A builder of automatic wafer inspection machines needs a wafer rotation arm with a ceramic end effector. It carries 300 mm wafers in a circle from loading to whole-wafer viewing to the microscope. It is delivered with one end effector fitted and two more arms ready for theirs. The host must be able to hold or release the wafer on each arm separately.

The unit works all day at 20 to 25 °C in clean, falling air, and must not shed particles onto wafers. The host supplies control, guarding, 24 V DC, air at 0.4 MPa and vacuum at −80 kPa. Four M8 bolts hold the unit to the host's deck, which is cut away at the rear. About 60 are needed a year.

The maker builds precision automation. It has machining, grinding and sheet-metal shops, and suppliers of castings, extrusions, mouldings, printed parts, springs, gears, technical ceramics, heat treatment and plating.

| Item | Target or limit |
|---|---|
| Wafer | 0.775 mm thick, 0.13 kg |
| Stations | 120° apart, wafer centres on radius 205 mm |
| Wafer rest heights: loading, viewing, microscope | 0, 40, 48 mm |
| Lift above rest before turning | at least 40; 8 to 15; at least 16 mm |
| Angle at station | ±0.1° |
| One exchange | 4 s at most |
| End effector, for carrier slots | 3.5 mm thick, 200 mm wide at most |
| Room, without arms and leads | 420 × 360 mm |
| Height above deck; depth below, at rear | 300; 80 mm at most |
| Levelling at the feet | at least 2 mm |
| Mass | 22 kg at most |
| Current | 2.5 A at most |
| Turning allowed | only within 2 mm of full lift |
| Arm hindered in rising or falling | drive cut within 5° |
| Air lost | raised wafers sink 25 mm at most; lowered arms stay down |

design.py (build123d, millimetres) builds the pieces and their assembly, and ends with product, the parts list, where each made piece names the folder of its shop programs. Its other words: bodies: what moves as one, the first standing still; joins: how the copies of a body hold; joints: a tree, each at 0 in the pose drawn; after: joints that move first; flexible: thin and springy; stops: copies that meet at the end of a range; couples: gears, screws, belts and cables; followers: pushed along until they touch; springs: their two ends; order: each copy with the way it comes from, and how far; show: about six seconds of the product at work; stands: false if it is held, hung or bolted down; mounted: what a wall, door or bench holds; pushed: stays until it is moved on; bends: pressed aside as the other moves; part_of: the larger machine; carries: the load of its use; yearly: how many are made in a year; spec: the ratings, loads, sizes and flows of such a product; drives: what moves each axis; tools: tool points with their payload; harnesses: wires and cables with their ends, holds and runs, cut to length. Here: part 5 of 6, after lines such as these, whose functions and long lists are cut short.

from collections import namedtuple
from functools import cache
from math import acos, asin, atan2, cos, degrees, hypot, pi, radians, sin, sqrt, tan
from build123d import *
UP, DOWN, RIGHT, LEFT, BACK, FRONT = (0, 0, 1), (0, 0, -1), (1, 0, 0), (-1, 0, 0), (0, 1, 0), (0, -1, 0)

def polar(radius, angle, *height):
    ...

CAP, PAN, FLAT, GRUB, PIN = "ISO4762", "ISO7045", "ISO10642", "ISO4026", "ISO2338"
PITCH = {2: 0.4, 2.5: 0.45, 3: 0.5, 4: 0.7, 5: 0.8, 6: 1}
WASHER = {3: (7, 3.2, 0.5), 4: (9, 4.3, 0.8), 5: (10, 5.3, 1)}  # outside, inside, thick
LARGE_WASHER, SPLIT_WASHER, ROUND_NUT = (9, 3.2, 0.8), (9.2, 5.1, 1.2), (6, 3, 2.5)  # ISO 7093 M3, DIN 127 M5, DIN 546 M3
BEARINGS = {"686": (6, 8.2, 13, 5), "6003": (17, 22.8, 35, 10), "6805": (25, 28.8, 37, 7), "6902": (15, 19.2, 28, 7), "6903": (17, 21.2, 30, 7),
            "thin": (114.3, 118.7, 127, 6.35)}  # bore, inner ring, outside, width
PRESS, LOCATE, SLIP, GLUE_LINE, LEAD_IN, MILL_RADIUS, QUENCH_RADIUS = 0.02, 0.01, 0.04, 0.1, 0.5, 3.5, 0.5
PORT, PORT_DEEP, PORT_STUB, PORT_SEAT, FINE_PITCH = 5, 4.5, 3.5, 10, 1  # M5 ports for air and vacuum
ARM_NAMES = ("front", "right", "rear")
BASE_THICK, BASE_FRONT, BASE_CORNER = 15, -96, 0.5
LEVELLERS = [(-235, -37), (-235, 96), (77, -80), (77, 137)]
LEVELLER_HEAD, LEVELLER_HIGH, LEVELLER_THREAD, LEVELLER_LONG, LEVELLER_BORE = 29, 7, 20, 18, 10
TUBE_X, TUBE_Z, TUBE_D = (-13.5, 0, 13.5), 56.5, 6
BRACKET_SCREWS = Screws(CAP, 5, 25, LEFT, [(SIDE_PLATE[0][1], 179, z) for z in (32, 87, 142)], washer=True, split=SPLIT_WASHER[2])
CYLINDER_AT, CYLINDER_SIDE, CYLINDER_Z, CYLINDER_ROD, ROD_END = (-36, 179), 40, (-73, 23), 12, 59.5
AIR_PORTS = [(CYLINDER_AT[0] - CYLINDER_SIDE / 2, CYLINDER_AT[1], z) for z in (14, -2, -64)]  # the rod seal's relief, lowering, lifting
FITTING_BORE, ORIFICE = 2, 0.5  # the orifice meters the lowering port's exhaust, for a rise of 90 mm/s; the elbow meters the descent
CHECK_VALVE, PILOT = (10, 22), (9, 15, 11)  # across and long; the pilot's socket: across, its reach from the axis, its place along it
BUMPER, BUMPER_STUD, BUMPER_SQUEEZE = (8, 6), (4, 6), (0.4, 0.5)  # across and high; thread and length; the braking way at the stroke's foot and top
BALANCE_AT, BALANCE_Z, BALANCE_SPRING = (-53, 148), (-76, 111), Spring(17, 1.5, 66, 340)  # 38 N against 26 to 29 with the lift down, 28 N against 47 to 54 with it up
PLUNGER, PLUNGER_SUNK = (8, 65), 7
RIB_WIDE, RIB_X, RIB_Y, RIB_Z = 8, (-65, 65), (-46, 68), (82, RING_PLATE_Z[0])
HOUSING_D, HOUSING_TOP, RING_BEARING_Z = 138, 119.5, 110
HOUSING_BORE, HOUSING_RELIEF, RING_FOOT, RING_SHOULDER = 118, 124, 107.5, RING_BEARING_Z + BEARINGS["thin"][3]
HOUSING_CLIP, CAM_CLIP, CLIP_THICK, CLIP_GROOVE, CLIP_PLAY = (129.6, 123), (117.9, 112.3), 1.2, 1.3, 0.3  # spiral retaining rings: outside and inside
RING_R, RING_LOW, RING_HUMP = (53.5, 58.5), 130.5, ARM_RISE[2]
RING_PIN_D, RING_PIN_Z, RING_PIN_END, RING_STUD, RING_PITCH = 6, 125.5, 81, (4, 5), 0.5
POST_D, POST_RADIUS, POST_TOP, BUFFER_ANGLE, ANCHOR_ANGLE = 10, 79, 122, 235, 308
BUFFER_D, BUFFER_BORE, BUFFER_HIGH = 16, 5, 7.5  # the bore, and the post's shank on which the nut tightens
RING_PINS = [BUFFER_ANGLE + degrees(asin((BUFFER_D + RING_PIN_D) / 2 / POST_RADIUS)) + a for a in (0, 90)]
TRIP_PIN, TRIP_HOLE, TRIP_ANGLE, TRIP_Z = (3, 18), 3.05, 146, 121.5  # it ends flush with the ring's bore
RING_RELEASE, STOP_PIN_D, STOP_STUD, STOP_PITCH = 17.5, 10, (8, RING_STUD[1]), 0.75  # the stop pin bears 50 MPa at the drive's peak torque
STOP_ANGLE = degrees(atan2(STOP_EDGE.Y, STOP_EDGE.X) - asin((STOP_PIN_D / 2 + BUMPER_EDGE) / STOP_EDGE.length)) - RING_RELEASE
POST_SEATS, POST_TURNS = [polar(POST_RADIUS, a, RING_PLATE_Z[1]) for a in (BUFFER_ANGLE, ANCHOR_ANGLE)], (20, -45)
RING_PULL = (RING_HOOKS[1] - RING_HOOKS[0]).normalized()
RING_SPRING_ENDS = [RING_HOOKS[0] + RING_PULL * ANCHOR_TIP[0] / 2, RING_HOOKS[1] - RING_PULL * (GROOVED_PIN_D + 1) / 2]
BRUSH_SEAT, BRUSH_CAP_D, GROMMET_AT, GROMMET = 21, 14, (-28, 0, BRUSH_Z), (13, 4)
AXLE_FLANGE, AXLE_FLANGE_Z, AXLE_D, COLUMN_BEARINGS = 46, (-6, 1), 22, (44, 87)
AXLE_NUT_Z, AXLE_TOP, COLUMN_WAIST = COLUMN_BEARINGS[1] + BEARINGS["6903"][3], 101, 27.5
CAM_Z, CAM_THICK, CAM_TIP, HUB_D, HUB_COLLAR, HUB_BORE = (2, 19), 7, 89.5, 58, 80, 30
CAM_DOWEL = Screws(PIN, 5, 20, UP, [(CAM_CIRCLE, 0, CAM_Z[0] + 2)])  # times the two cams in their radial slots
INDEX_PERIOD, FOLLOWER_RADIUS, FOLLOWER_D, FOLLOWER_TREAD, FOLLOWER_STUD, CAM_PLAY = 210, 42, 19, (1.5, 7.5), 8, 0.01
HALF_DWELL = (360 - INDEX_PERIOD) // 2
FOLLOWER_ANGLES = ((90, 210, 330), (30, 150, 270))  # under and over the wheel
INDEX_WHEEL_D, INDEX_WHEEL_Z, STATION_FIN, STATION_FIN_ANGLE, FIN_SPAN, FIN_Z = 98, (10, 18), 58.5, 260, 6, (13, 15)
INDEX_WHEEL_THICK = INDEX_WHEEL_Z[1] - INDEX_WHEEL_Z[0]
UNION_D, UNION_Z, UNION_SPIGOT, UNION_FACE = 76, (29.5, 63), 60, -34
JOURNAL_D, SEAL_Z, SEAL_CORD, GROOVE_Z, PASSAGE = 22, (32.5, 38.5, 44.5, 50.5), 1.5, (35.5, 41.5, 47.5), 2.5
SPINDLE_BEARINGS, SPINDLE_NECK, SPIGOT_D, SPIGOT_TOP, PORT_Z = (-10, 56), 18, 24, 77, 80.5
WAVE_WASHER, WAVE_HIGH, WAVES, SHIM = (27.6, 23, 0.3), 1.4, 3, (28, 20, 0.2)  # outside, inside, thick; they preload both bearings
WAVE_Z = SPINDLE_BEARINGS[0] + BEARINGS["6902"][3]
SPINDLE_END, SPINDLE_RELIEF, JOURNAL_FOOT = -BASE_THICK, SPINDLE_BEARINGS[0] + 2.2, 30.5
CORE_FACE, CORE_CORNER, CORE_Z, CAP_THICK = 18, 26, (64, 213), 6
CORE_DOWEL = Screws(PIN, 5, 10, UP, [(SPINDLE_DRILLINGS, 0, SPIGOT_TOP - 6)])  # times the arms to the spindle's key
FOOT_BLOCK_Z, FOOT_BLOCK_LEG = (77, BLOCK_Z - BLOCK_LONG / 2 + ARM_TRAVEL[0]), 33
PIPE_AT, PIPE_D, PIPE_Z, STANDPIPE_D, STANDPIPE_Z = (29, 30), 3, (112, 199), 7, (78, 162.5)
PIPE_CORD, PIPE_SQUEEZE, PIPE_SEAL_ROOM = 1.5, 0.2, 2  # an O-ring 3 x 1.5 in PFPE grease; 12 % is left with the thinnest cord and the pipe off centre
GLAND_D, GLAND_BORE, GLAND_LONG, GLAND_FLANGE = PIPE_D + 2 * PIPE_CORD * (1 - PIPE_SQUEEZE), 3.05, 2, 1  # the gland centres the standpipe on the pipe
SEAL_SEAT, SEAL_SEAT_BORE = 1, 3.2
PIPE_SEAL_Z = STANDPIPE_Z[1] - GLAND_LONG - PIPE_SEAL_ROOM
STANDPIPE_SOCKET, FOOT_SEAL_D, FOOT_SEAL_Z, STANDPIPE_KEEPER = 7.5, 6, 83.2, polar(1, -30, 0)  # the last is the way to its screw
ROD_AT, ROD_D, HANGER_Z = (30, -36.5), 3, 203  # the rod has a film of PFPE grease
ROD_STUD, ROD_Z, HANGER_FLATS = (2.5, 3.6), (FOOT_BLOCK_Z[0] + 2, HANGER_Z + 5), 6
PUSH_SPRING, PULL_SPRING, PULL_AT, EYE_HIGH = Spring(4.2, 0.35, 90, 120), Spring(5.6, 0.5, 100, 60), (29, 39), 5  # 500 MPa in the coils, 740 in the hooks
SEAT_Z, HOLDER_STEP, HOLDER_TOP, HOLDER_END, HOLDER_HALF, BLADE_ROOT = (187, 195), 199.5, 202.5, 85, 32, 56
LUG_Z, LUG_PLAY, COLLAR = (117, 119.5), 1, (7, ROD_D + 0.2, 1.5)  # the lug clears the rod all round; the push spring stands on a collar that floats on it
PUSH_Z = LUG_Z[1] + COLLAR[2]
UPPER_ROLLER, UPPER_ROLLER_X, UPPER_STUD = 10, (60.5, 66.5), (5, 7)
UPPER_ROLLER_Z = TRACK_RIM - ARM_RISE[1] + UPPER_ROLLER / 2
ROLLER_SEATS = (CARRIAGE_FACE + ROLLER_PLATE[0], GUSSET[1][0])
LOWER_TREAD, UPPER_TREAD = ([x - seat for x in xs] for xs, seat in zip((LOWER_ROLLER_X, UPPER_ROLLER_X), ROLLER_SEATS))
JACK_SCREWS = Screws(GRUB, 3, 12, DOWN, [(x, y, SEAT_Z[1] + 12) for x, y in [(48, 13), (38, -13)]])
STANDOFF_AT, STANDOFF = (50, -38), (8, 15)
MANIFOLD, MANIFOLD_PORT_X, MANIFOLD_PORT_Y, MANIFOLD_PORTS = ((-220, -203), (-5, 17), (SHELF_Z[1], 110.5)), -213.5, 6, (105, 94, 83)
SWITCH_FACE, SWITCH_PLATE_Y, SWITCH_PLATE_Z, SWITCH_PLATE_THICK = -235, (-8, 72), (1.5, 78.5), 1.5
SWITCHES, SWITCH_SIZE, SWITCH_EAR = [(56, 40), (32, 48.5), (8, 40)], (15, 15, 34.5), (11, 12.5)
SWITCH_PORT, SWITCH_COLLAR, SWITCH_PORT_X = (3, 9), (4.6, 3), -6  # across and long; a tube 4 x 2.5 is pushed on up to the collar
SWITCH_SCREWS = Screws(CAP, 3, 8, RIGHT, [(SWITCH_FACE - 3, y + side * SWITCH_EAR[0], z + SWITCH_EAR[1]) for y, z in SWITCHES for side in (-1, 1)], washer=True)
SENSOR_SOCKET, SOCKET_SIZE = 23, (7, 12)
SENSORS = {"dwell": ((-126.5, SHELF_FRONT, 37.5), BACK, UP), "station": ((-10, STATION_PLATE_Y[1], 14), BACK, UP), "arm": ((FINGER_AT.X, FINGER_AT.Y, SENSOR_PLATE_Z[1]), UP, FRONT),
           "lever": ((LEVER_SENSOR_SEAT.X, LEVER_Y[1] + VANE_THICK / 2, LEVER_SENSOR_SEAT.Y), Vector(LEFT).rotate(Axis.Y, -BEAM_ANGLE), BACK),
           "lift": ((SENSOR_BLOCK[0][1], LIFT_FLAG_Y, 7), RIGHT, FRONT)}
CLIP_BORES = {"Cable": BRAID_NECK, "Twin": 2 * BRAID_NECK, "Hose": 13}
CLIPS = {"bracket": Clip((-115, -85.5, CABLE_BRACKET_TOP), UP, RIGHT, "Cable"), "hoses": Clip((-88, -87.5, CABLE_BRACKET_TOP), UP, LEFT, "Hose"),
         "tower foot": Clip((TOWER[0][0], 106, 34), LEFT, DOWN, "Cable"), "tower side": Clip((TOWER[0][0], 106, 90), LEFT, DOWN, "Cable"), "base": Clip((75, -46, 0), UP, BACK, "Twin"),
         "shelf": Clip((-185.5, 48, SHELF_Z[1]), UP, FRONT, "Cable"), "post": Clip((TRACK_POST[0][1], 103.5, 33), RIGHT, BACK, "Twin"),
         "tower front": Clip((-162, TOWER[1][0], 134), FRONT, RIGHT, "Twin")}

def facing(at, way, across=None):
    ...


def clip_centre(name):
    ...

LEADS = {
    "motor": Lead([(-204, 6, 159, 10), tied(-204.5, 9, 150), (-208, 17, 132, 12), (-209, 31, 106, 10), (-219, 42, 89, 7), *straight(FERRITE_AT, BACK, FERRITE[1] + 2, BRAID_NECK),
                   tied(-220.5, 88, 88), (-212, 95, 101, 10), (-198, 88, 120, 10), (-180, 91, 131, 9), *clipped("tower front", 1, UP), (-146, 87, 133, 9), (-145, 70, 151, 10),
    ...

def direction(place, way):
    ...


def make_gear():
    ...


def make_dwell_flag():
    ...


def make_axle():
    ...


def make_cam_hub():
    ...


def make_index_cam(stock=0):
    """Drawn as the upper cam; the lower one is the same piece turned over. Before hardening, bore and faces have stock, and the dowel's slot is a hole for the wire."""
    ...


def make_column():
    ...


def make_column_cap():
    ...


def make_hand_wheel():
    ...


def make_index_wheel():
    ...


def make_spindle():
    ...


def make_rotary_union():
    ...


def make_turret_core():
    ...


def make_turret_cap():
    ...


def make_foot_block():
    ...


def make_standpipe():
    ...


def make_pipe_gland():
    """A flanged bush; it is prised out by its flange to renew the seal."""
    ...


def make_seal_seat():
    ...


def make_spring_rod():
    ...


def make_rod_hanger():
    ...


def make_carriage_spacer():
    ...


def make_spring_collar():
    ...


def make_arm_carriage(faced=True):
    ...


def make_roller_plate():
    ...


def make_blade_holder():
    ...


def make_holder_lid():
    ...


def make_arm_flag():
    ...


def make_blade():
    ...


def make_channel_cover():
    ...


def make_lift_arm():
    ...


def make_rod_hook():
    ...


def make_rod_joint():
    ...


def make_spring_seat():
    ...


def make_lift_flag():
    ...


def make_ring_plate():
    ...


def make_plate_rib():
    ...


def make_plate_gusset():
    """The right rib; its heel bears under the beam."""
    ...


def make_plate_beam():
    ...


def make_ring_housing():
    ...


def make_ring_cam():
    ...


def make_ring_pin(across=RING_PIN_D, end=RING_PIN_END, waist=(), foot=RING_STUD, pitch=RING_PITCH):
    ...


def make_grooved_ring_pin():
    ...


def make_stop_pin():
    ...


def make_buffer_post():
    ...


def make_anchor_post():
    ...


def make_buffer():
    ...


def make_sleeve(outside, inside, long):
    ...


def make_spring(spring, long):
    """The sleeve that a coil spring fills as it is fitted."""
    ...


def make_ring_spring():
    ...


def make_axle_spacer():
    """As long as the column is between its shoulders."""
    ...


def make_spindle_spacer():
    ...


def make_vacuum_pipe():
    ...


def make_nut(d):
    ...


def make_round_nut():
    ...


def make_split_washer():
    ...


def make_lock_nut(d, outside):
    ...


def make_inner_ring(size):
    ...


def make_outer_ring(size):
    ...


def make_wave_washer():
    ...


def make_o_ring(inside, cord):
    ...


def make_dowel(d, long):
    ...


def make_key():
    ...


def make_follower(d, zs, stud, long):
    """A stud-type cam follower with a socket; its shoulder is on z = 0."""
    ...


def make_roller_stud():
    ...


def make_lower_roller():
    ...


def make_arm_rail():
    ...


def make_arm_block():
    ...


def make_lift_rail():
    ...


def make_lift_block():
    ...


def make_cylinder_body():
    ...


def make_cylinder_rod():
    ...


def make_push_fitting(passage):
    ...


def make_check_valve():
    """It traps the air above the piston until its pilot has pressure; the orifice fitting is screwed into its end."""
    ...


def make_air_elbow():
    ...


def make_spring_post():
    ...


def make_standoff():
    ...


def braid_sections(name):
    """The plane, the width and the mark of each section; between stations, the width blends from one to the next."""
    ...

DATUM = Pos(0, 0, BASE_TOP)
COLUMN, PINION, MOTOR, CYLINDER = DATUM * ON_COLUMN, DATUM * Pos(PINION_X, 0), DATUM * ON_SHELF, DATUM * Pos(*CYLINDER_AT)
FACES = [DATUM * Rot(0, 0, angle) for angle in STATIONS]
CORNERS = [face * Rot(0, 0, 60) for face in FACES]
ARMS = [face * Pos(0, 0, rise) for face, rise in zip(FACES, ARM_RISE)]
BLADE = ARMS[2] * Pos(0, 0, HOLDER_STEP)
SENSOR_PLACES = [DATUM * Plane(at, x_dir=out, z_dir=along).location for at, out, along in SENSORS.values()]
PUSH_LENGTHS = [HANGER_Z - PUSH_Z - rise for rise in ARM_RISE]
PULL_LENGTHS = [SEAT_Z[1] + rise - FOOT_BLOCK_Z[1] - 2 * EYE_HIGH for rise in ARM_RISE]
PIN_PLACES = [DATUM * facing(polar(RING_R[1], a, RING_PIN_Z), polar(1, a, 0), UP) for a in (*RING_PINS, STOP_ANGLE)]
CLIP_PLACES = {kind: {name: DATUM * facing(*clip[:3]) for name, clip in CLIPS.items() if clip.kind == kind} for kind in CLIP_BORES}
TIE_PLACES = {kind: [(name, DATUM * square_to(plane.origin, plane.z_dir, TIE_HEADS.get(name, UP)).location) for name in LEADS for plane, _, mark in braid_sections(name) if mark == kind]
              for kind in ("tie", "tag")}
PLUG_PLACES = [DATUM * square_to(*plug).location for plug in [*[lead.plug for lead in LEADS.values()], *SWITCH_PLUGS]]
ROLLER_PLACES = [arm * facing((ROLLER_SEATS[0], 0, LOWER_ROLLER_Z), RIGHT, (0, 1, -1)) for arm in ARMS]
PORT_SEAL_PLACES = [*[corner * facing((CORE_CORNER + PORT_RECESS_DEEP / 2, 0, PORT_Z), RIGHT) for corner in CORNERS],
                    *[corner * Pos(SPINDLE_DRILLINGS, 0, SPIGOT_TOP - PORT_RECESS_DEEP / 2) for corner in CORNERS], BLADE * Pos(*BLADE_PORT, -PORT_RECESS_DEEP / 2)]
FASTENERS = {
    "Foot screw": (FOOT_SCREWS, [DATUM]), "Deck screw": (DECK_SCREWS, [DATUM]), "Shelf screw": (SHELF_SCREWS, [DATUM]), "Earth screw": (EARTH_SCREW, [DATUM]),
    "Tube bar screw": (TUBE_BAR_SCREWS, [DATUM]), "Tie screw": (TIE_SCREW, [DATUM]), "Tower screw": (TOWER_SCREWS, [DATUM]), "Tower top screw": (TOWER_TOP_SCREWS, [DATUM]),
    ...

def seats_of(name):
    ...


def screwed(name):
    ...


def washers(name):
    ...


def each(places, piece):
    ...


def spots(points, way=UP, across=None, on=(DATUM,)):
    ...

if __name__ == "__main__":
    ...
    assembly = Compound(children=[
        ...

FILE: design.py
        COLUMN * make_axle(),  # Axle-1
        COLUMN * Pos(0, 0, COLUMN_BEARINGS[0] + BEARINGS["6003"][3]) * make_axle_spacer(),  # Axle spacer-1
        COLUMN * Pos(0, 0, AXLE_NUT_Z) * make_lock_nut(17, 28),  # Axle nut-1
        COLUMN * Pos(0, 0, COLUMN_BEARINGS[0]) * make_inner_ring("6003"),  # Column bearing inner-1
        COLUMN * Pos(0, 0, COLUMN_BEARINGS[0]) * make_outer_ring("6003"),  # Column bearing outer-1
        COLUMN * Pos(0, 0, COLUMN_BEARINGS[1]) * make_inner_ring("6903"),  # Head bearing inner-1
        COLUMN * Pos(0, 0, COLUMN_BEARINGS[1]) * make_outer_ring("6903"),  # Head bearing outer-1
        COLUMN * make_cam_hub(),  # Cam hub-1
        *each([COLUMN * Pos(0, 0, sum(CAM_Z) + CAM_THICK) * Rot(180, 0, 0), COLUMN], make_index_cam()),  # Index cam
        COLUMN * Pos(CAM_DOWEL.seats[0]) * make_dowel(CAM_DOWEL.d, CAM_DOWEL.length),  # Cam dowel-1
        COLUMN * make_gear(),  # Gear-1
        COLUMN * make_dwell_flag(),  # Dwell flag-1
        COLUMN * make_column(),  # Column-1
        COLUMN * make_column_cap(),  # Column cap-1
        COLUMN * make_hand_wheel(),  # Hand wheel-1
        DATUM * make_index_wheel(),  # Index wheel-1
        *each([place for row, z, way in zip(FOLLOWER_ANGLES, INDEX_WHEEL_Z, (DOWN, UP)) for place in spots([polar(FOLLOWER_RADIUS, a, z) for a in row], way)],
              make_follower(FOLLOWER_D, FOLLOWER_TREAD, FOLLOWER_STUD + PRESS, INDEX_WHEEL_THICK - LEAD_IN)),  # Index follower
        DATUM * make_spindle(),  # Spindle-1
        DATUM * make_key(),  # Spindle key-1
        FACES[0] * Pos(CORE_DOWEL.seats[0]) * make_dowel(CORE_DOWEL.d, CORE_DOWEL.length),  # Core dowel-1
        DATUM * Pos(0, 0, WAVE_Z) * make_spindle_spacer(),  # Spindle spacer-1
        DATUM * facing((0, 0, SPINDLE_BEARINGS[0]), DOWN) * make_lock_nut(15, 25),  # Spindle nut-1
        DATUM * Pos(0, 0, SPINDLE_BEARINGS[0]) * make_inner_ring("6902"),  # Lower bearing inner-1
        DATUM * Pos(0, 0, SPINDLE_BEARINGS[0]) * make_outer_ring("6902"),  # Lower bearing outer-1
        DATUM * Pos(0, 0, WAVE_Z) * make_wave_washer(),  # Wave washer-1
        DATUM * Pos(0, 0, WAVE_Z + WAVE_HIGH) * make_sleeve(*SHIM),  # Shim ring-1
        DATUM * Pos(0, 0, SPINDLE_BEARINGS[1]) * make_inner_ring("6805"),  # Upper bearing inner-1
        DATUM * Pos(0, 0, SPINDLE_BEARINGS[1]) * make_outer_ring("6805"),  # Upper bearing outer-1
        DATUM * make_rotary_union(),  # Rotary union-1
        *each(spots([(0, 0, z) for z in SEAL_Z]), make_o_ring(JOURNAL_D, SEAL_CORD)),  # Union seal
        FACES[0] * make_turret_core(),  # Turret core-1
        FACES[0] * make_turret_cap(),  # Turret cap-1
        *each(FACES, make_arm_rail()),  # Arm rail
        *each(CORNERS, make_foot_block()),  # Foot block
        *each(PORT_SEAL_PLACES, make_o_ring(3, 1)),  # Port seal
        *each([face * Pos(*PIPE_AT) for face in FACES], make_standpipe()),  # Standpipe
        *each([face * Pos(*PIPE_AT, FOOT_SEAL_Z) for face in FACES], make_o_ring(FOOT_SEAL_D, 1)),  # Foot seal
        *each([face * Pos(*PIPE_AT, PIPE_SEAL_Z - SEAL_SEAT) for face in FACES], make_seal_seat()),  # Seal seat
        *each([face * Pos(*PIPE_AT, PIPE_SEAL_Z + PIPE_SEAL_ROOM / 2) for face in FACES], make_o_ring(PIPE_D, PIPE_CORD)),  # Pipe seal
        *each([face * Pos(*PIPE_AT, STANDPIPE_Z[1] - GLAND_LONG) for face in FACES], make_pipe_gland()),  # Pipe gland
        *each([face * Pos(*ROD_AT) for face in FACES], make_rod_hanger()),  # Rod hanger
        *each([face * Pos(*ROD_AT) for face in FACES], make_spring_rod()),  # Spring rod
        *each(spots([(*PULL_AT, FOOT_BLOCK_Z[1])], on=FACES) + spots([(*PULL_AT, SEAT_Z[1])], DOWN, on=ARMS), make_spring_post()),  # Spring post
        ARMS[0] * Pos(*ROD_AT, PUSH_Z) * make_spring(PUSH_SPRING, PUSH_LENGTHS[0]),  # Front push spring-1
        ARMS[1] * Pos(*ROD_AT, PUSH_Z) * make_spring(PUSH_SPRING, PUSH_LENGTHS[1]),  # Right push spring-1
        ARMS[2] * Pos(*ROD_AT, PUSH_Z) * make_spring(PUSH_SPRING, PUSH_LENGTHS[2]),  # Rear push spring-1
        FACES[0] * Pos(*PULL_AT, FOOT_BLOCK_Z[1] + EYE_HIGH) * make_spring(PULL_SPRING, PULL_LENGTHS[0]),  # Front pull spring-1
        FACES[1] * Pos(*PULL_AT, FOOT_BLOCK_Z[1] + EYE_HIGH) * make_spring(PULL_SPRING, PULL_LENGTHS[1]),  # Right pull spring-1
        FACES[2] * Pos(*PULL_AT, FOOT_BLOCK_Z[1] + EYE_HIGH) * make_spring(PULL_SPRING, PULL_LENGTHS[2]),  # Rear pull spring-1
        *each(ARMS, make_arm_block()),  # Arm block
        *each(ARMS, make_carriage_spacer()),  # Carriage spacer
        *each([arm * Pos(*ROD_AT, LUG_Z[1]) for arm in ARMS], make_spring_collar()),  # Spring collar
        *each(ARMS, make_arm_carriage()),  # Arm carriage
        *each(ARMS, make_roller_plate()),  # Roller plate
        *each(ROLLER_PLACES, make_roller_stud()),  # Roller stud
        *each(ROLLER_PLACES, make_lower_roller()),  # Lower roller
        *each(spots([(ROLLER_SEATS[1], 0, UPPER_ROLLER_Z)], RIGHT, on=ARMS), make_follower(UPPER_ROLLER, UPPER_TREAD, *UPPER_STUD)),  # Upper roller
        *each(ARMS, make_blade_holder()),  # Blade holder
        *each(ARMS, make_holder_lid()),  # Holder lid
        *each([arm * Pos(*PIPE_AT, PIPE_Z[0]) for arm in ARMS], make_vacuum_pipe()),  # Vacuum pipe
        *each(spots([(x, y, HOLDER_TOP) for x, y, _ in JACK_SCREWS.seats], on=ARMS), make_sleeve(*LARGE_WASHER)),  # Jack washer
        *each(spots([(x, y, HOLDER_TOP + LARGE_WASHER[2]) for x, y, _ in JACK_SCREWS.seats], on=ARMS), make_round_nut()),  # Jack nut
        *each([arm * Pos(*STANDOFF_AT, SEAT_Z[1]) for arm in ARMS], make_standoff()),  # Standoff
        *each(ARMS, make_arm_flag()),  # Arm flag
        BLADE * make_blade(),  # Blade-1
        BLADE * make_channel_cover(),  # Channel cover-1
        CYLINDER * make_cylinder_body(),  # Cylinder body-1
        CYLINDER * make_cylinder_rod(),  # Cylinder rod-1
        DATUM * facing(AIR_PORTS[0], LEFT) * make_push_fitting(FITTING_BORE),  # Air fitting-1
        DATUM * facing(AIR_PORTS[1], LEFT, BACK) * make_check_valve(),  # Check valve-1
        DATUM * facing(Vector(AIR_PORTS[1]) + Vector(LEFT) * CHECK_VALVE[1], LEFT) * make_push_fitting(ORIFICE),  # Orifice fitting-1
        DATUM * facing(AIR_PORTS[2], LEFT, Vector(UP) + BACK) * make_air_elbow(),  # Air elbow-1
        CYLINDER * Pos(0, 0, ROD_END) * make_rod_joint(),  # Rod joint-1
        DATUM * make_lift_rail(),  # Lift rail-1
        DATUM * make_lift_block(),  # Lift block-1
        DATUM * make_lift_arm(),  # Lift arm-1
        DATUM * make_rod_hook(),  # Rod hook-1
        DATUM * make_spring_seat(),  # Spring seat-1
        DATUM * Pos(*BALANCE_AT, BALANCE_Z[1] + PLUNGER_SUNK - PLUNGER[1]) * make_dowel(*PLUNGER),  # Guide pin-1
        DATUM * make_lift_flag(),  # Lift flag-1
        DATUM * make_ring_plate(),  # Ring plate-1
        DATUM * Pos(RIB_X[0], 0) * make_plate_rib(),  # Plate rib-1
        DATUM * Pos(RIB_X[1], 0) * make_plate_gusset(),  # Plate gusset-1
        DATUM * make_plate_beam(),  # Plate beam-1
        DATUM * make_ring_housing(),  # Ring housing-1
        DATUM * Pos(0, 0, RING_BEARING_Z) * make_outer_ring("thin"),  # Ring bearing outer-1
        DATUM * Pos(0, 0, RING_BEARING_Z) * make_inner_ring("thin"),  # Ring bearing inner-1
        DATUM * make_ring_cam(),  # Ring cam-1
        DATUM * Pos(0, 0, RING_SHOULDER) * make_sleeve(*HOUSING_CLIP, CLIP_THICK),  # Housing retaining ring-1
        DATUM * Pos(0, 0, RING_BEARING_Z - CLIP_THICK) * make_sleeve(*CAM_CLIP, CLIP_THICK),  # Cam retaining ring-1
        PIN_PLACES[0] * make_ring_pin(),  # Ring pin-1
        PIN_PLACES[1] * make_grooved_ring_pin(),  # Grooved ring pin-1
        PIN_PLACES[2] * make_stop_pin(),  # Stop pin-1
        DATUM * facing(polar(RING_R[0], TRIP_ANGLE, TRIP_Z), polar(1, TRIP_ANGLE, 0)) * make_dowel(*TRIP_PIN),  # Trip pin-1
        DATUM * Pos(POST_SEATS[0]) * Rot(0, 0, POST_TURNS[0]) * make_buffer_post(),  # Buffer post-1
        DATUM * Pos(POST_SEATS[1]) * Rot(0, 0, POST_TURNS[1]) * make_anchor_post(),  # Anchor post-1
        DATUM * Pos(polar(POST_RADIUS, BUFFER_ANGLE, POST_TOP)) * make_buffer(),  # Buffer-1
        DATUM * Pos(polar(POST_RADIUS, BUFFER_ANGLE, POST_TOP + BUFFER_HIGH)) * make_sleeve(*LARGE_WASHER),  # Buffer washer-1
        DATUM * Pos(polar(POST_RADIUS, BUFFER_ANGLE, POST_TOP + BUFFER_HIGH + LARGE_WASHER[2])) * make_nut(3),  # Buffer nut-1
        DATUM * facing(RING_SPRING_ENDS[0], RING_PULL) * make_ring_spring(),  # Ring spring-1
        *screwed("Foot screw"),  # Foot screw
        *screwed("Deck screw"),  # Deck screw
        *screwed("Shelf screw"),  # Shelf screw
        *screwed("Earth screw"),  # Earth screw
        *screwed("Tube bar screw"),  # Tube bar screw
        *screwed("Tie screw"),  # Tie screw
        *screwed("Tower screw"),  # Tower screw
        *screwed("Tower top screw"),  # Tower top screw
        *screwed("Track screw"),  # Track screw
        *screwed("Rest pad screw"),  # Rest pad screw
        *screwed("Side plate screw"),  # Side plate screw
        *screwed("Bracket screw"),  # Bracket screw
        *screwed("Cylinder screw"),  # Cylinder screw
        *screwed("Lift rail screw"),  # Lift rail screw
        *screwed("Leg screw"),  # Leg screw
        *screwed("Spring foot screw"),  # Spring foot screw
        *screwed("Guide screw"),  # Guide screw
        *screwed("Motor screw"),  # Motor screw
        *screwed("Axle screw"),  # Axle screw
        *screwed("Union screw"),  # Union screw
        *screwed("Riser plug screw"),  # Riser plug screw
        *screwed("Union plug screw"),  # Union plug screw
        *screwed("Standpipe screw"),  # Standpipe screw
        *screwed("Holder plug screw"),  # Holder plug screw
        *screwed("Manifold screw"),  # Manifold screw
        *screwed("Switch plate screw"),  # Switch plate screw
        *screwed("Switch screw"),  # Switch screw
        *screwed("Sensor screw"),  # Sensor screw
        *screwed("Arm bracket screw"),  # Arm bracket screw
        *screwed("Sensor plate screw"),  # Sensor plate screw
        *screwed("Sensor block screw"),  # Sensor block screw
        *screwed("Dwell bracket screw"),  # Dwell bracket screw
        *screwed("Station bracket screw"),  # Station bracket screw
        *screwed("Station plate screw"),  # Station plate screw
        *screwed("Cable bracket screw"),  # Cable bracket screw
        *screwed("Clip screw"),  # Clip screw
        *screwed("Pinion screw"),  # Pinion screw
        *screwed("Column screw"),  # Column screw
        *screwed("Neck screw"),  # Neck screw
        *screwed("Hand wheel screw"),  # Hand wheel screw
        *screwed("Lower cam screw"),  # Lower cam screw
        *screwed("Upper cam screw"),  # Upper cam screw
        *screwed("Core screw"),  # Core screw
        *screwed("Turret cap screw"),  # Turret cap screw
        *screwed("Rail screw"),  # Rail screw
        *screwed("Corner screw"),  # Corner screw
        *screwed("Foot block screw"),  # Foot block screw
        *screwed("Spacer screw"),  # Spacer screw
        *screwed("Carriage screw"),  # Carriage screw
        *screwed("Roller plate screw"),  # Roller plate screw
        *screwed("Holder screw"),  # Holder screw
        *screwed("Holder pull screw"),  # Holder pull screw
        *screwed("Jack screw"),  # Jack screw
        *screwed("Standoff screw"),  # Standoff screw
        *screwed("Flag screw"),  # Flag screw
        *screwed("Lift block screw"),  # Lift block screw
        *screwed("Hook screw"),  # Hook screw
        *screwed("Spring seat screw"),  # Spring seat screw
        *screwed("Ring plate screw"),  # Ring plate screw
        *screwed("Rib screw"),  # Rib screw
        *screwed("Beam screw"),  # Beam screw
        *screwed("Housing screw"),  # Housing screw
        *screwed("Post screw"),  # Post screw
        *screwed("Lever screw"),  # Lever screw
        *screwed("Vane screw"),  # Vane screw
        *screwed("Lever bracket screw"),  # Lever bracket screw
        *washers("Bracket screw"),  # Bracket washer
        *each([seat * Pos(0, 0, WASHER[BRACKET_SCREWS.d][2]) for seat in seats_of("Bracket screw")], make_split_washer()),  # Split washer
        *washers("Axle screw"),  # Axle washer
        *washers("Switch screw"),  # Switch washer
        *washers("Dwell bracket screw"),  # Dwell bracket washer
        *washers("Hand wheel screw"),  # Hand wheel washer
        *washers("Holder screw"),  # Holder washer
        *washers("Vane screw"),  # Vane washer
    ])


# ======== Product
def at(x, y, z, place=DATUM):
    return [round(v, 3) for v in (place * Pos(x, y, z)).position]


def copies(name, *numbers):
    """The copies with these numbers; without numbers, all of a set of screws, or the only copy."""
    count = len(FASTENERS[name][0].seats) * len(FASTENERS[name][1]) if name in FASTENERS else 1
    return [f"{name}-{n}" for n in numbers or range(1, count + 1)]


def named(names):
    return [copy for name in names.split(", ") for copy in copies(name)]


def threes(names):
    return [copy for name in names.split(", ") for copy in copies(name, 1, 2, 3)]


def screws_at(name, k):
    count = len(FASTENERS[name][0].seats)
    return copies(name, *range(k * count + 1, (k + 1) * count + 1))


def washers_of(screws):
    return [copy.replace("screw", "washer") for copy in screws]


def made(names, material, finish, **more):
    return {name: {"folder": name.lower().replace(" ", "_"), "material": material, "finish": finish, **more} for name in names.split(", ")}


def unit(kind, material, finish, grams, threads=()):
    return {"bought": kind, "material": material, "finish": finish, "grams": grams, **({"threads": list(threads)} if threads else {})}


def thread(male, d, start, way, long, pitch=None):
    return {"male": male, "d": d, "pitch": pitch or PITCH[d], "from": list(start), "to": list(Vector(start) + Vector(way) * long)}


def stub(d, long, pitch=None):
    return [thread(True, d, (0, 0, 0), DOWN, long, pitch)]


def put(things, way=UP, travel=60):
    return {"put": named(things) if isinstance(things, str) else things, "from": [round(v, 6) for v in way], "travel": travel}


def drive_in(name, k=None):
    """The step that turns in a set of screws, at one of its places or at all."""
    s, places = FASTENERS[name]
    return put(copies(name) if k is None else screws_at(name, k), -direction(places[k or 0], s.way), s.length + s.sunk + (4 if s.standard == GRUB else 1))


def with_washers(name, k=None):
    """The two steps that lay the washers and turn in the screws."""
    screws = drive_in(name, k)
    return [{**screws, "put": washers_of(screws["put"])}, screws]


def wind_in(ring):
    """A spiral retaining ring is wound into its groove, turn by turn."""
    return {"put": named(ring), "in_place": "wound"}


def group(name, steps, way=UP, travel=150):
    return [{"group": name, "steps": steps}, put([f"@{name}"], way, travel)]


ALUMINIUM, SHEET, STAINLESS, ANODISED = "aluminium 6061-T6", "aluminium 5052-H32", "stainless steel 303", "aluminium"
STEEL, ALLOY_STEEL, TOOL_STEEL, STAINLESS_304, SPRING_STEEL = "steel C45", "alloy steel 42CrMo4", "tool steel D2", "stainless steel 304", "spring steel"
DARK_NICKEL, WARM_NICKEL, BROWN_NICKEL = "#77716a nickel", "#a8978d nickel", "#87705f nickel"
SHEET_STEEL, ACETAL, URETHANE, ALUMINA = "steel DC01", "acetal (POM)", "rubber PU", "ceramic Al2O3"
GEAR_MOTOR = "brushed DC gear motor 24 V 26 W, 61 mm square, 50:1 spur gearbox, 86 rpm, 1.9 N m"
AIR_CYLINDER = "compact air cylinder 25 x 50, 40 mm square, inside thread M6"
ARM_GUIDE = "profile rail and carriage miniature wide 30, 149 long, 3.1 kN"
LIFT_GUIDE = "profile rail and carriage miniature 15, long, 120 long, 6.37 kN"
RING_BEARING = "thin section bearing 114.3 x 127 x 6.35, four-point, 8.4 kN"
RING_FOLLOWER = "cam follower 14 x 5, stud M5"
SLOT_SENSOR = "slot photoelectric sensor 5 mm, 24 V 0.4 W, with connector"
PLATED = {**{f"{name} screw": DARK_NICKEL for name in ("Holder", "Jack", "Turret cap", "Hand wheel", "Track", "Tower", "Hook", "Cable bracket")},
          **{f"{name} screw": "nickel" for name in ("Bracket", "Tube bar")}}
M5_STUB = stub(PORT, PORT_STUB)
ARM_PIECES = "Arm block, Carriage spacer, Spring collar, Arm carriage, Roller plate, Roller stud, Lower roller, Upper roller, Blade holder, Holder lid, Vacuum pipe, Standoff, Arm flag"
ARM_SCREWS = [name for name, (_, places) in FASTENERS.items() if places is ARMS]
SWITCH_NUTS = copies("Switch nut", *range(1, len(SWITCH_SCREWS.seats) + 1))
CLIP_COPIES = {name: f"{kind} clip-{n}" for kind, places in CLIP_PLACES.items() for n, name in enumerate(places, 1)}
BRAIDS = {name: f"{name.title()} braid-1" for name in LEADS}
TIES = {**{f"{piece}-{n}": [BRAIDS[name]] for kind, piece in (("tie", "Cable tie"), ("tag", "Marker tie")) for n, (name, _) in enumerate(TIE_PLACES[kind], 1)},
        **{tie: [BRAIDS["station"], BRAIDS["arm"]] for tie in copies("Bundle tie", 1, 2)}, "Bracket tie-1": [BRAIDS["arm"], "Arm sensor bracket-1"]}  # and what each goes round
PLUGS = ["Motor plug-1", *copies("Signal plug", *range(1, len(PLUG_PLACES)))]
OUTWARD = [direction(face, RIGHT) for face in FACES]
SCREWED_PINS = named("Ring pin, Grooved ring pin, Stop pin")

# Threads that turn, roll or are knocked are set with a medium locking compound, which hand tools undo.
LOCKED = [("Axle nut-1", "Axle-1"), ("Spindle nut-1", "Spindle-1"), ("Pinion screw-1", "Pinion-1"), ("Rod joint-1", "Cylinder rod-1"), ("Buffer nut-1", "Buffer post-1"),
          *[(screw, "Interlock lever-1") for screw in copies("Lever screw")], *[(pin, "Ring cam-1") for pin in SCREWED_PINS],
          *zip(threes("Roller stud, Upper roller"), threes("Roller plate, Arm carriage"))]


def arm_copies(k):
    return [*[f"{name}-{k + 1}" for name in ARM_PIECES.split(", ")], *[copy for name in ARM_SCREWS for copy in screws_at(name, k)],
            *washers_of(screws_at("Holder screw", k) + screws_at("Jack screw", k)), *copies("Jack nut", 2 * k + 1, 2 * k + 2), f"Spring post-{k + 4}",
            *([*named("Blade, Channel cover"), "Port seal-7"] if k == 2 else [])]


def face_steps(k):
    n, corner = k + 1, direction(CORNERS[k], RIGHT)
    return [put([f"Arm rail-{n}"], OUTWARD[k]), drive_in("Rail screw", k), put([f"Port seal-{n}"], corner), put([f"Foot block-{n}"], corner),
            drive_in("Foot block screw", k), put([f"Arm block-{n}"], UP, 110), drive_in("Corner screw", k), put([f"Spring post-{n}"], UP, 10),
            *group(f"standpipe {n}", [{"put": [f"Standpipe-{n}"]}, put([f"Foot seal-{n}"], DOWN, 10), *[put([f"{name}-{n}"], UP, 10) for name in ("Seal seat", "Pipe seal", "Pipe gland")]], UP, 20),
            drive_in("Standpipe screw", k)]


def arm_steps(k):
    n = k + 1
    carriage = [{"put": [f"Arm carriage-{n}"]}, put([f"Roller plate-{n}"], OUTWARD[k]), drive_in("Roller plate screw", k),
                put([f"Roller stud-{n}", f"Lower roller-{n}", f"Upper roller-{n}"], OUTWARD[k], 30),
                put([f"Arm flag-{n}"], direction(FACES[k], BACK)), drive_in("Flag screw", k), put([f"Standoff-{n}"]), drive_in("Standoff screw", k)]
    return [put([f"Carriage spacer-{n}"], OUTWARD[k]), drive_in("Spacer screw", k), *group(f"carriage {n}", carriage, OUTWARD[k], 60), drive_in("Carriage screw", k)]


def holder_steps(k, *bonded):
    """A blade is bonded to its holder on the bench, and has cured before any levelling screw goes in."""
    n = k + 1
    holder = [{"put": [f"Blade holder-{n}"]}, put([f"Vacuum pipe-{n}", f"Spring post-{n + 3}"], DOWN, 10), put([f"Holder lid-{n}"]), drive_in("Holder plug screw", k), *bonded,
              drive_in("Jack screw", k), put(washers_of(screws_at("Jack screw", k))), put(copies("Jack nut", 2 * n - 1, 2 * n)), put(f"{ARM_NAMES[k].title()} pull spring", DOWN, 10)]
    return [*group(f"holder {n}", holder), *with_washers("Holder screw", k), drive_in("Holder pull screw", k)]


def sensor_steps(k):
    return [put([f"Slot sensor-{k + 1}", f"Sensor socket-{k + 1}"], direction(SENSOR_PLACES[k], RIGHT), 20), drive_in("Sensor screw", k)]


ORDER = [
    {"put": ["Base-1"]}, put(copies("Levelling screw", 1, 2, 3, 4)), put("Axle"), *with_washers("Axle screw"), drive_in("Earth screw"),
    *group("column", [
        {"put": ["Cam hub-1"]}, put("Cam dowel"), put(["Index cam-1"], DOWN), drive_in("Lower cam screw"), put(["Index cam-2"]), drive_in("Upper cam screw"), put("Gear"), put("Dwell flag"),
        *group("column sleeve", [{"put": ["Column-1"]}, put("Column bearing inner, Column bearing outer", DOWN), put("Axle spacer"), put("Head bearing inner, Head bearing outer")]),
        drive_in("Column screw")]),
    put("Axle nut"), put("Column cap"), drive_in("Neck screw"),
    *group("index wheel", [{"put": ["Index wheel-1"]}, put(copies("Index follower", 1, 2, 3), DOWN), put(copies("Index follower", 4, 5, 6))], RIGHT, 40),
    *group("station sensor", [{"put": ["Station bracket-1"]}, put("Station plate", BACK), drive_in("Station plate screw"), *sensor_steps(1)], FRONT, 60), drive_in("Station bracket screw"),
    put(copies("Dowel", *range(1, 9))), put("Left post, Right post, Rear post, Shelf wall, Shelf post"), put(copies("Foot screw", *range(1, 10)), DOWN), put(copies("Dowel", *range(9, 13))),
    *group("deck", [
        {"put": ["Deck-1"]}, *group("union", [{"put": ["Rotary union-1"]}, drive_in("Riser plug screw"), *[drive_in("Union plug screw", k) for k in range(3)]]), drive_in("Union screw"),
        put(copies("Union seal", 1, 2, 3, 4)), put("Upper bearing inner, Upper bearing outer"), put(copies("Barb fitting", 7, 8, 9), FRONT),
        *group("spindle", [{"put": ["Spindle-1"]}, put("Core dowel"), put("Spindle key", RIGHT)], UP, 90)]),
    drive_in("Deck screw"), *[put(name, DOWN) for name in ("Spindle spacer", "Shim ring", "Wave washer", "Lower bearing inner, Lower bearing outer", "Spindle nut")],
    put("Tube bar"), drive_in("Tube bar screw"),
    *group("motor shelf", [
        {"put": ["Motor shelf-1"]}, put([*named("Gearhead, Motor can, Motor bell, Motor grommet, Gearhead shaft"), *copies("Brush cap", 1, 2)]), drive_in("Motor screw"),
        put("Pinion", DOWN), drive_in("Pinion screw")]),
    drive_in("Shelf screw"), drive_in("Tie screw"),
    *group("dwell sensor", [{"put": ["Dwell bracket-1"]}, *sensor_steps(0)], FRONT, 60), *with_washers("Dwell bracket screw"),
    *group("lift", [
        {"put": ["Guide wall-1"]}, put("Side plate", BACK), drive_in("Side plate screw"), put("Lift rail", LEFT), drive_in("Lift rail screw"), put("Lift block", UP, 100),
        *group("cylinder", [
            {"put": ["Cylinder bracket-1"]}, put(["Lift bumper-1"], UP, 15), put(["Lift bumper-2"], DOWN, 15), put("Cylinder body, Cylinder rod", DOWN), drive_in("Cylinder screw"),
            put("Rod joint", UP, 15), put("Air fitting, Check valve, Air elbow", LEFT), put("Orifice fitting", LEFT)], LEFT, 60),
        put(threes("Bracket washer"), RIGHT), put(threes("Split washer"), RIGHT), drive_in("Bracket screw"),
        put("Lift arm", LEFT), drive_in("Lift block screw"), put(["Lift bumper-3"], RIGHT, 15), put("Rod hook", LEFT), drive_in("Hook screw"),
        *group("ring", [
            {"put": ["Ring plate-1"]}, put("Plate beam", DOWN), drive_in("Beam screw"), put("Plate rib, Plate gusset", DOWN), drive_in("Rib screw"),
            put("Ring housing, Buffer post, Anchor post"), drive_in("Housing screw"), drive_in("Post screw"),
            *group("ring cam", [{"put": ["Ring cam-1"]}, put("Ring bearing inner, Ring bearing outer", DOWN), wind_in("Cam retaining ring")]), wind_in("Housing retaining ring"),
            *[put([pin], polar(1, a, 0), 10) for pin, a in zip((*SCREWED_PINS, "Trip pin-1"), (*RING_PINS, STOP_ANGLE, TRIP_ANGLE))],
            put("Buffer"), put("Buffer washer"), put("Buffer nut"), put("Ring spring")], FRONT, 60),
        drive_in("Ring plate screw")]),
    put(copies("Foot screw", 10, 11), DOWN), put("Hand wheel"), *with_washers("Hand wheel screw"),
    *group("spring seat", [{"put": ["Spring seat-1"]}, put("Guide pin", DOWN)], UP, 90), put("Lift flag", LEFT), drive_in("Spring seat screw"),
    {"put": ["Spring leg-1"], "path": [[0, 0, 20], [-60, 0, 0]]}, drive_in("Leg screw"),
    *group("balance spring", [{"put": ["Spring foot-1"]}, put("Spring guide"), drive_in("Guide screw"), put("Balance spring", UP, 170)], DOWN, 200), drive_in("Spring foot screw"),
    *group("lift sensor", [{"put": ["Sensor block-1"]}, *sensor_steps(4)]), drive_in("Sensor block screw"),
    put(copies("Port seal", 4, 5, 6)),
    *group("turret", [{"put": ["Turret core-1"]}, *[step for k in range(3) for step in face_steps(k)], *[step for k in range(3) for step in arm_steps(k)],
                      *holder_steps(0), *holder_steps(1)], UP, 200), drive_in("Core screw"),
    *group("cap", [{"put": ["Turret cap-1"]}, put(threes("Rod hanger"), DOWN, 10), put(threes("Spring rod"), DOWN, 10),
                   put([f"{name.title()} push spring-1" for name in ARM_NAMES], DOWN, 130), put(threes("Spring collar"), DOWN, 70)]), drive_in("Turret cap screw"),
    *group("lever", [
        {"put": ["Lever wall-1"]}, put(["Lever bearing inner-1", "Lever bearing outer-1"], FRONT, 10),
        *group("lever sensor", [{"put": ["Lever bracket-1"]}, *sensor_steps(3)], RIGHT, 30), drive_in("Lever bracket screw"),
        *group("lever arm", [{"put": ["Interlock lever-1"]}, put("Lever vane", BACK), *with_washers("Vane screw")]),
        # The rear bearing is pressed onto the pin on the bench. Both then go in under a flat punch, against a flat anvil on both rings of the front bearing.
        *group("lever pin", [{"put": ["Lever pin-1"]}, put(["Lever bearing inner-2", "Lever bearing outer-2"], BACK, 10)], BACK, 60), drive_in("Lever screw")], BACK, 80),
    put(["Foot screw-15"], DOWN), put("Cable tower", BACK), drive_in("Tower screw"), drive_in("Tower top screw"),
    put("Track wall", RIGHT, 100), put("Track post", RIGHT), put(copies("Foot screw", 12, 13, 14), DOWN),
    *group("track", [{"put": ["Track plate-1"]}, put("Rest pad"), drive_in("Rest pad screw")], polar(1, 60, 0), 15), drive_in("Track screw"),
    put("Arm sensor bracket", FRONT), drive_in("Arm bracket screw"), put("Sensor plate", FRONT), drive_in("Sensor plate screw"), *sensor_steps(2),
    *group("cable bracket", [{"put": ["Cable bracket-1"]}, put(copies("Clip nut", 1, 2), DOWN, 10)], FRONT, 60), drive_in("Cable bracket screw"),
    *[step for k, (name, clip) in enumerate(CLIP_COPIES.items()) for step in (put([clip], CLIPS[name].up, 15), drive_in("Clip screw", k))],
    *group("manifold", [{"put": ["Manifold-1"]}, put(copies("Barb fitting", 1, 2, 3), FRONT), put(copies("Barb fitting", 4, 5, 6), BACK), put(threes("Barb elbow"), LEFT)]),
    drive_in("Manifold screw"), put(copies("Spacer sleeve", 1, 2)), *group("switch plate", [{"put": ["Switch plate-1"]}, put(SWITCH_NUTS, RIGHT, 10)], LEFT, 60),
    drive_in("Switch plate screw"), put(threes("Vacuum switch"), LEFT), *with_washers("Switch screw"),
    put("Ferrite"), {"put": list(BRAIDS.values()), "in_place": "threaded"}, {"put": list(TIES), "in_place": "tied"}, put(PLUGS, UP, 10),
    *holder_steps(2, put(["Port seal-7"]), *group("blade", [{"put": ["Blade-1"]}, put("Channel cover", DOWN)])),
]


# Supplies, all from the host machine:
#   24 V DC, 1.8 A, reversible, and shorted to stop, at the motor plug: the gear motor
#   24 V DC, 0.02 A each, at signal plugs 1 to 5: dwell, station, arm, lever and lift sensor, each with an output to the host
#   24 V DC, 0.02 A each, at signal plugs 6 to 8: three vacuum switches, each with an output to the host
#   air, 0.4 MPa, at the cylinder's fittings, with a branch of the lifting line to the check valve's pilot; vacuum, -80 kPa, switched for each arm, at the manifold's rear barbs
# The host homes the turret by indexing until the station sensor sees its flag, and opens an arm's vacuum before the lift rises.
# It stops the motor when the lever's sensor drops out (the lift sinks, or the ring gives way), the current reaches its limit, or the dwell comes late.
def via(*steps):
    return [at(*step) if isinstance(step, tuple) else step for step in steps]


def end(on, by, where, out, **more):
    return {"on": on, "by": by, "at": where, "out": list(out), **more}


def plug_end(k, kind):
    place = PLUG_PLACES[k]
    return end(PLUGS[k], kind, at(0, 0, 0, place), direction(place, DOWN), row=list(direction(place, RIGHT)), drawn=PLUGS[k],
               keyed="its name, written on each housing", fitted_in_place=True)


def arm_hose(k):
    seat = clip_centre("hoses") + Vector(0, *polar((CLIP_BORES["Hose"] - TUBE_D) / 2, HOSE_SEATS[k]))
    return {"name": f"Arm hose {k + 1}", "runs": [via("manifold", *ARM_HOSES[k], "union")], "holds": {"clip": {"by": CLIP_COPIES["hoses"], "at": at(*seat), "along": HOSE_WAY}},
            "ends": {"manifold": end(f"Barb fitting-{k + 1}", "fitting", at(MANIFOLD_PORT_X, MANIFOLD[1][0] - 3, MANIFOLD_PORTS[k]), FRONT),
                     "union": end(f"Barb fitting-{k + 7}", "fitting", at(TUBE_X[k], UNION_FACE - 3, TUBE_Z), FRONT)},
            "cables": [{"kind": "orange PU hose 6x4", "d": TUBE_D, "from": "manifold", "to": "union"}]}


def switch_hose(k):
    x, (y, z) = SWITCH_FACE + SWITCH_PORT_X, SWITCHES[k]
    return {"name": f"Switch hose {k + 1}", "runs": [via("manifold", *SWITCH_HOSES[k], "switch")],
            "ends": {"manifold": end(f"Barb elbow-{k + 1}", "fitting", at(MANIFOLD[0][0] - 4, MANIFOLD_PORT_Y - 4, MANIFOLD_PORTS[k]), FRONT),
                     "switch": end(f"Vacuum switch-{k + 1}", "fitting", at(x, y, z - SWITCH_COLLAR[1]), DOWN)},
            "cables": [{"kind": "clear PU hose 4x2.5", "d": 4, "from": "manifold", "to": "switch"}]}


def pin_to_pin(wires, amps):
    return [[net, f"unit.{pin}", f"host.{pin}", kind, amps] for pin, (net, kind) in enumerate(wires, 1)]


def braided_lead(name, source, plug, wires, amps):
    """The wires follow the middle of their braid, from the unit through the clips to the plug."""
    sections = braid_sections(name)
    holds = {mark: {"by": CLIP_COPIES[mark], "at": at(*plane.origin), "along": list(plane.z_dir)} for plane, _, mark in sections if mark in CLIPS}
    steps = [step for plane, _, mark in sections for step in ((mark, 0) if mark in CLIPS else [at(*plane.origin)])]
    return {"name": f"{name.title()} lead", "ends": {"unit": source, "host": plug_end(list(LEADS).index(name), plug)}, "holds": holds,
            "runs": [{"via": ["unit", 0, *steps, "host"], "dressed": True}], "wires": pin_to_pin(wires, amps)}


def three_cores(name, colours):
    return list(zip(("+24V", "0V", name.upper()), colours))


def sensor_lead(k, name):
    place = SENSOR_PLACES[k]
    socket = end(f"Sensor socket-{k + 1}", "JST EH 3", at(SOCKET_SIZE[0] / 2, 0, SENSOR_SOCKET, place), direction(place, UP), row=list(direction(place, BACK)), **SOCKET_EXITS.get(name, {}))
    return braided_lead(name, socket, "Dupont 3", three_cores(name, ("AWG24 pink", "AWG24 grey", "AWG24 white")), 0.02)


def switch_lead(k):
    y, z = SWITCHES[k]
    return {"name": f"Switch lead {k + 1}", "runs": [{"via": via("unit", *SWITCH_LEADS[k], "host"), "cover": "twisted"}],
            "ends": {"unit": end(f"Vacuum switch-{k + 1}", "lead", at(SWITCH_FACE - 4, y, z + SWITCH_SIZE[2]), UP), "host": plug_end(len(LEADS) + k, "Dupont 3")},
            "wires": pin_to_pin(three_cores(f"vac{k + 1}", ("AWG26 red", "AWG26 black", "AWG26 yellow")), 0.02)}


SOCKET_EXITS = {"station": {"exit": FRONT}, "lift": {"exit": RIGHT}}
HOSE_SEATS, HOSE_WAY = (20, 140, 260), (1, -0.1, 0.03)  # round the clip's bore, and through it
ARM_HOSES = [  # the free length and the way to the clip, and from there on
    [193, (-213, -28, 103), (-211, -52, 88), (-200, -63, 70), (-178, -67, 55), (-150, -68, 47), "clip", 110, (-45, -79, 53), (-24, -78, 53), (-15, -64, 53.5)],
    [191, (-213, -28, 92), (-211, -54, 80), (-199, -68, 64), (-176, -73, 50), (-148, -75, 45), "clip", 128, (-42, -87, 53), (-14, -84, 53), (-1.5, -67, 53.5)],
    [187, (-213, -28, 82), (-211, -54, 73), (-200, -62, 58), (-176, -64, 45), (-148, -66, 39), "clip", 157, (-65, -86, 41), (-46, -100, 45), (-15, -102, 49), (5, -90, 53), (13, -68, 53.5)]]
SWITCH_HOSES = [
    [234, (-226, -22, 98), (-240, -34, 70), (-255, -30, 34), (-264, -5, 9), (-257, 28, 4), (-243, 52, 14)],
    [188, (-226, -20, 86), (-232, -30, 57), (-241, -24, 24), (-248, 5, 6), (-242, 29, 20)],
    [139, (-225, -18, 76), (-227, -29, 48), (-232, -24, 18), (-238, -7, 10), (-241, 7, 22)]]
SWITCH_LEADS = [
    [142, (-238, 66, 88), (-232, 77, 72), (-224, 72, 35), (-216, 72, 8)],
    [174, (-237, 50, 98), (-233, 74, 92), (-227, 80, 70), (-217, 76, 35), (-206, 77, 8)],
    [194, (-234, 22, 92), (-233, 55, 90), (-231, 76, 81), (-221, 79, 62), (-208, 79, 35), (-196, 77, 8)]]
HARNESSES = [
    *[arm_hose(k) for k in range(3)],
    *[switch_hose(k) for k in range(3)],
    braided_lead("motor", end("Motor bell-1", "lead", at(-GROMMET[1], 0, 0, MOTOR * Pos(GROMMET_AT)), LEFT), "Mini-Fit 2", [("M+", "AWG20 red"), ("M-", "AWG20 black")], 1.8),
    *[sensor_lead(k, name) for k, name in enumerate(SENSORS)],
    *[switch_lead(k) for k in range(3)],
]

CAM_TORQUE = (4.7, 6)  # N m, rated and peak: 1.9 N m at 86 rpm through 78:30
LIFT_FORCE = (196, 245)  # N: bore 25 at 0.4 and 0.5 MPa
INDEX_SECONDS, CAM_STEPS = 3.2, [0, *range(HALF_DWELL, 361 - HALF_DWELL, 5), 360]

product = {
    "name": "Wafer rotation arm with ceramic end effector",
    "yearly": 60,
    "part_of": "wafer inspection system",
    "stands": False,
    "mounted": copies("Levelling screw", 1, 2, 3, 4),  # the host's bolts pass through them, and its covers guard what moves
    "pieces": {
        **made("Base", ALUMINIUM, ANODISED, threads=[thread(False, LEVELLER_THREAD, (*spot, 0), DOWN, BASE_THICK, 1) for spot in LEVELLERS]),
        **made("Levelling screw", STEEL, DARK_NICKEL, threads=[thread(True, LEVELLER_THREAD, (0, 0, 0), DOWN, LEVELLER_LONG, 1)]),
        **made("Left post, Right post, Rear post, Deck, Tube bar, Shelf wall, Shelf post, Motor shelf, Cable tower, Lever wall, Track wall, Track post, Guide wall, Track plate, Cylinder bracket, "
               "Spring leg, Spring foot, Spring seat, Sensor block, Rotary union, Turret core, Carriage spacer, Arm carriage, Blade holder, "
               "Ring plate, Plate rib, Plate gusset, Plate beam", ALUMINIUM, ANODISED),
        **made("Side plate, Lift arm", ALUMINIUM, "black anodised"),
        **made("Manifold", ALUMINIUM, "black anodised", threads=[thread(False, PORT, (MANIFOLD_PORT_X, MANIFOLD[1][1], z), FRONT, PORT_DEEP) for z in MANIFOLD_PORTS]),
        **made("Arm sensor bracket, Sensor plate, Dwell bracket, Station bracket, Station plate, Lever bracket, Cable bracket, Holder lid, Arm flag, Lift flag", SHEET, ANODISED),
        **made("Switch plate", SHEET, "black anodised"),
        **made("Dwell flag", STAINLESS_304, "stainless steel"),
        **made("Axle", STAINLESS, "stainless steel", threads=[thread(True, 17, (0, 0, AXLE_NUT_Z), UP, AXLE_TOP - AXLE_NUT_Z, FINE_PITCH)]),
        **made("Spindle", STAINLESS, "stainless steel", threads=[thread(True, 15, (0, 0, SPINDLE_RELIEF), DOWN, SPINDLE_RELIEF - SPINDLE_END, FINE_PITCH)]),
        **made("Axle spacer, Spindle spacer, Cam hub, Column, Column cap, Foot block, Spring rod, Roller plate, Rest pad, Rod joint, Buffer post, Anchor post", STAINLESS, "stainless steel"),
        **made("Ring pin, Grooved ring pin", STAINLESS, "stainless steel", threads=stub(*RING_STUD, RING_PITCH)),
        **made("Stop pin", STAINLESS, "stainless steel", threads=stub(*STOP_STUD, STOP_PITCH)),
        **made("Rod hanger", STAINLESS, "stainless steel", threads=[thread(True, ROD_STUD[0], (0, 0, CORE_Z[1]), UP, ROD_STUD[1])]),
        **made("Vacuum pipe, Standpipe", STAINLESS_304, "stainless steel"),
        **made("Pipe gland, Seal seat, Spring collar", ACETAL, "white plastic"),
        **made("Spring guide", ACETAL, "black plastic"),
        **made("Pinion, Gear, Index wheel", STEEL, "blackened steel"),
        **made("Ring housing", STEEL, DARK_NICKEL),
        **made("Index cam", TOOL_STEEL, "blackened steel"),
        **made("Ring cam", ALLOY_STEEL, WARM_NICKEL),
        **made("Hand wheel, Turret cap", STEEL, WARM_NICKEL),
        **made("Interlock lever", STEEL, BROWN_NICKEL),
        **made("Lever vane", SHEET_STEEL, BROWN_NICKEL),
        **made("Rod hook", STEEL, "#a9a4a0 nickel"),
        **made("Buffer", URETHANE, "#d9781e plastic"),  # the rubber's own colour
        **made("Blade, Channel cover", ALUMINA, "#eadfc6 plastic"),  # the bare ceramic's colour
        **made("Balance spring, Ring spring", SPRING_STEEL, "blackened steel"),
        **made("Front push spring, Right push spring, Rear push spring, Front pull spring, Right pull spring, Rear pull spring", STAINLESS_304, "stainless steel"),
        **{name: {"bought": f"{s.standard} M{s.d}x{s.length}", **({"finish": PLATED[name]} if name in PLATED else {})} for name, (s, _) in FASTENERS.items()},
        **{name.replace("screw", "washer"): {"bought": f"ISO7089 M{s.d}"} for name, (s, _) in FASTENERS.items() if s.washer},
        "Motor screw": unit("gearhead mounting screw, pan head M4 x 50", "steel", "blackened steel", 5, [thread(True, 4, (0, 0, -25), DOWN, 25)]),
        "Earth screw": {"bought": "ISO7045 M3x6", "finish": "brass"},  # takes the host's earth strap
        "Holder washer": {"bought": "ISO7089 M3", "finish": DARK_NICKEL}, "Hand wheel washer": {"bought": "ISO7089 M4", "finish": DARK_NICKEL},
        "Jack nut": unit("slotted round nut DIN546 M3", "stainless steel", "stainless steel", 0.35, [thread(False, ROUND_NUT[1], (0, 0, 0), UP, ROUND_NUT[2])]),
        **{name: unit("large washer 9 x 3.2 x 0.8", "stainless steel", "stainless steel", 0.35) for name in ("Jack washer", "Buffer washer")},
        "Split washer": unit("spring lock washer M5, DIN 127 B, 5.1 x 9.2 x 1.2", SPRING_STEEL, "nickel", 0.4),
        "Lift bumper": unit("urethane bumper 8 x 6, 90 Shore A, with steel stud M4, 200 N at 1 mm", URETHANE, "black rubber", 1.2, stub(*BUMPER_STUD)),
        "Buffer nut": {"bought": "ISO4032 M3"}, "Core dowel": {"bought": "ISO2338 5x10"}, "Trip pin": {"bought": "ISO2338 3x18"},
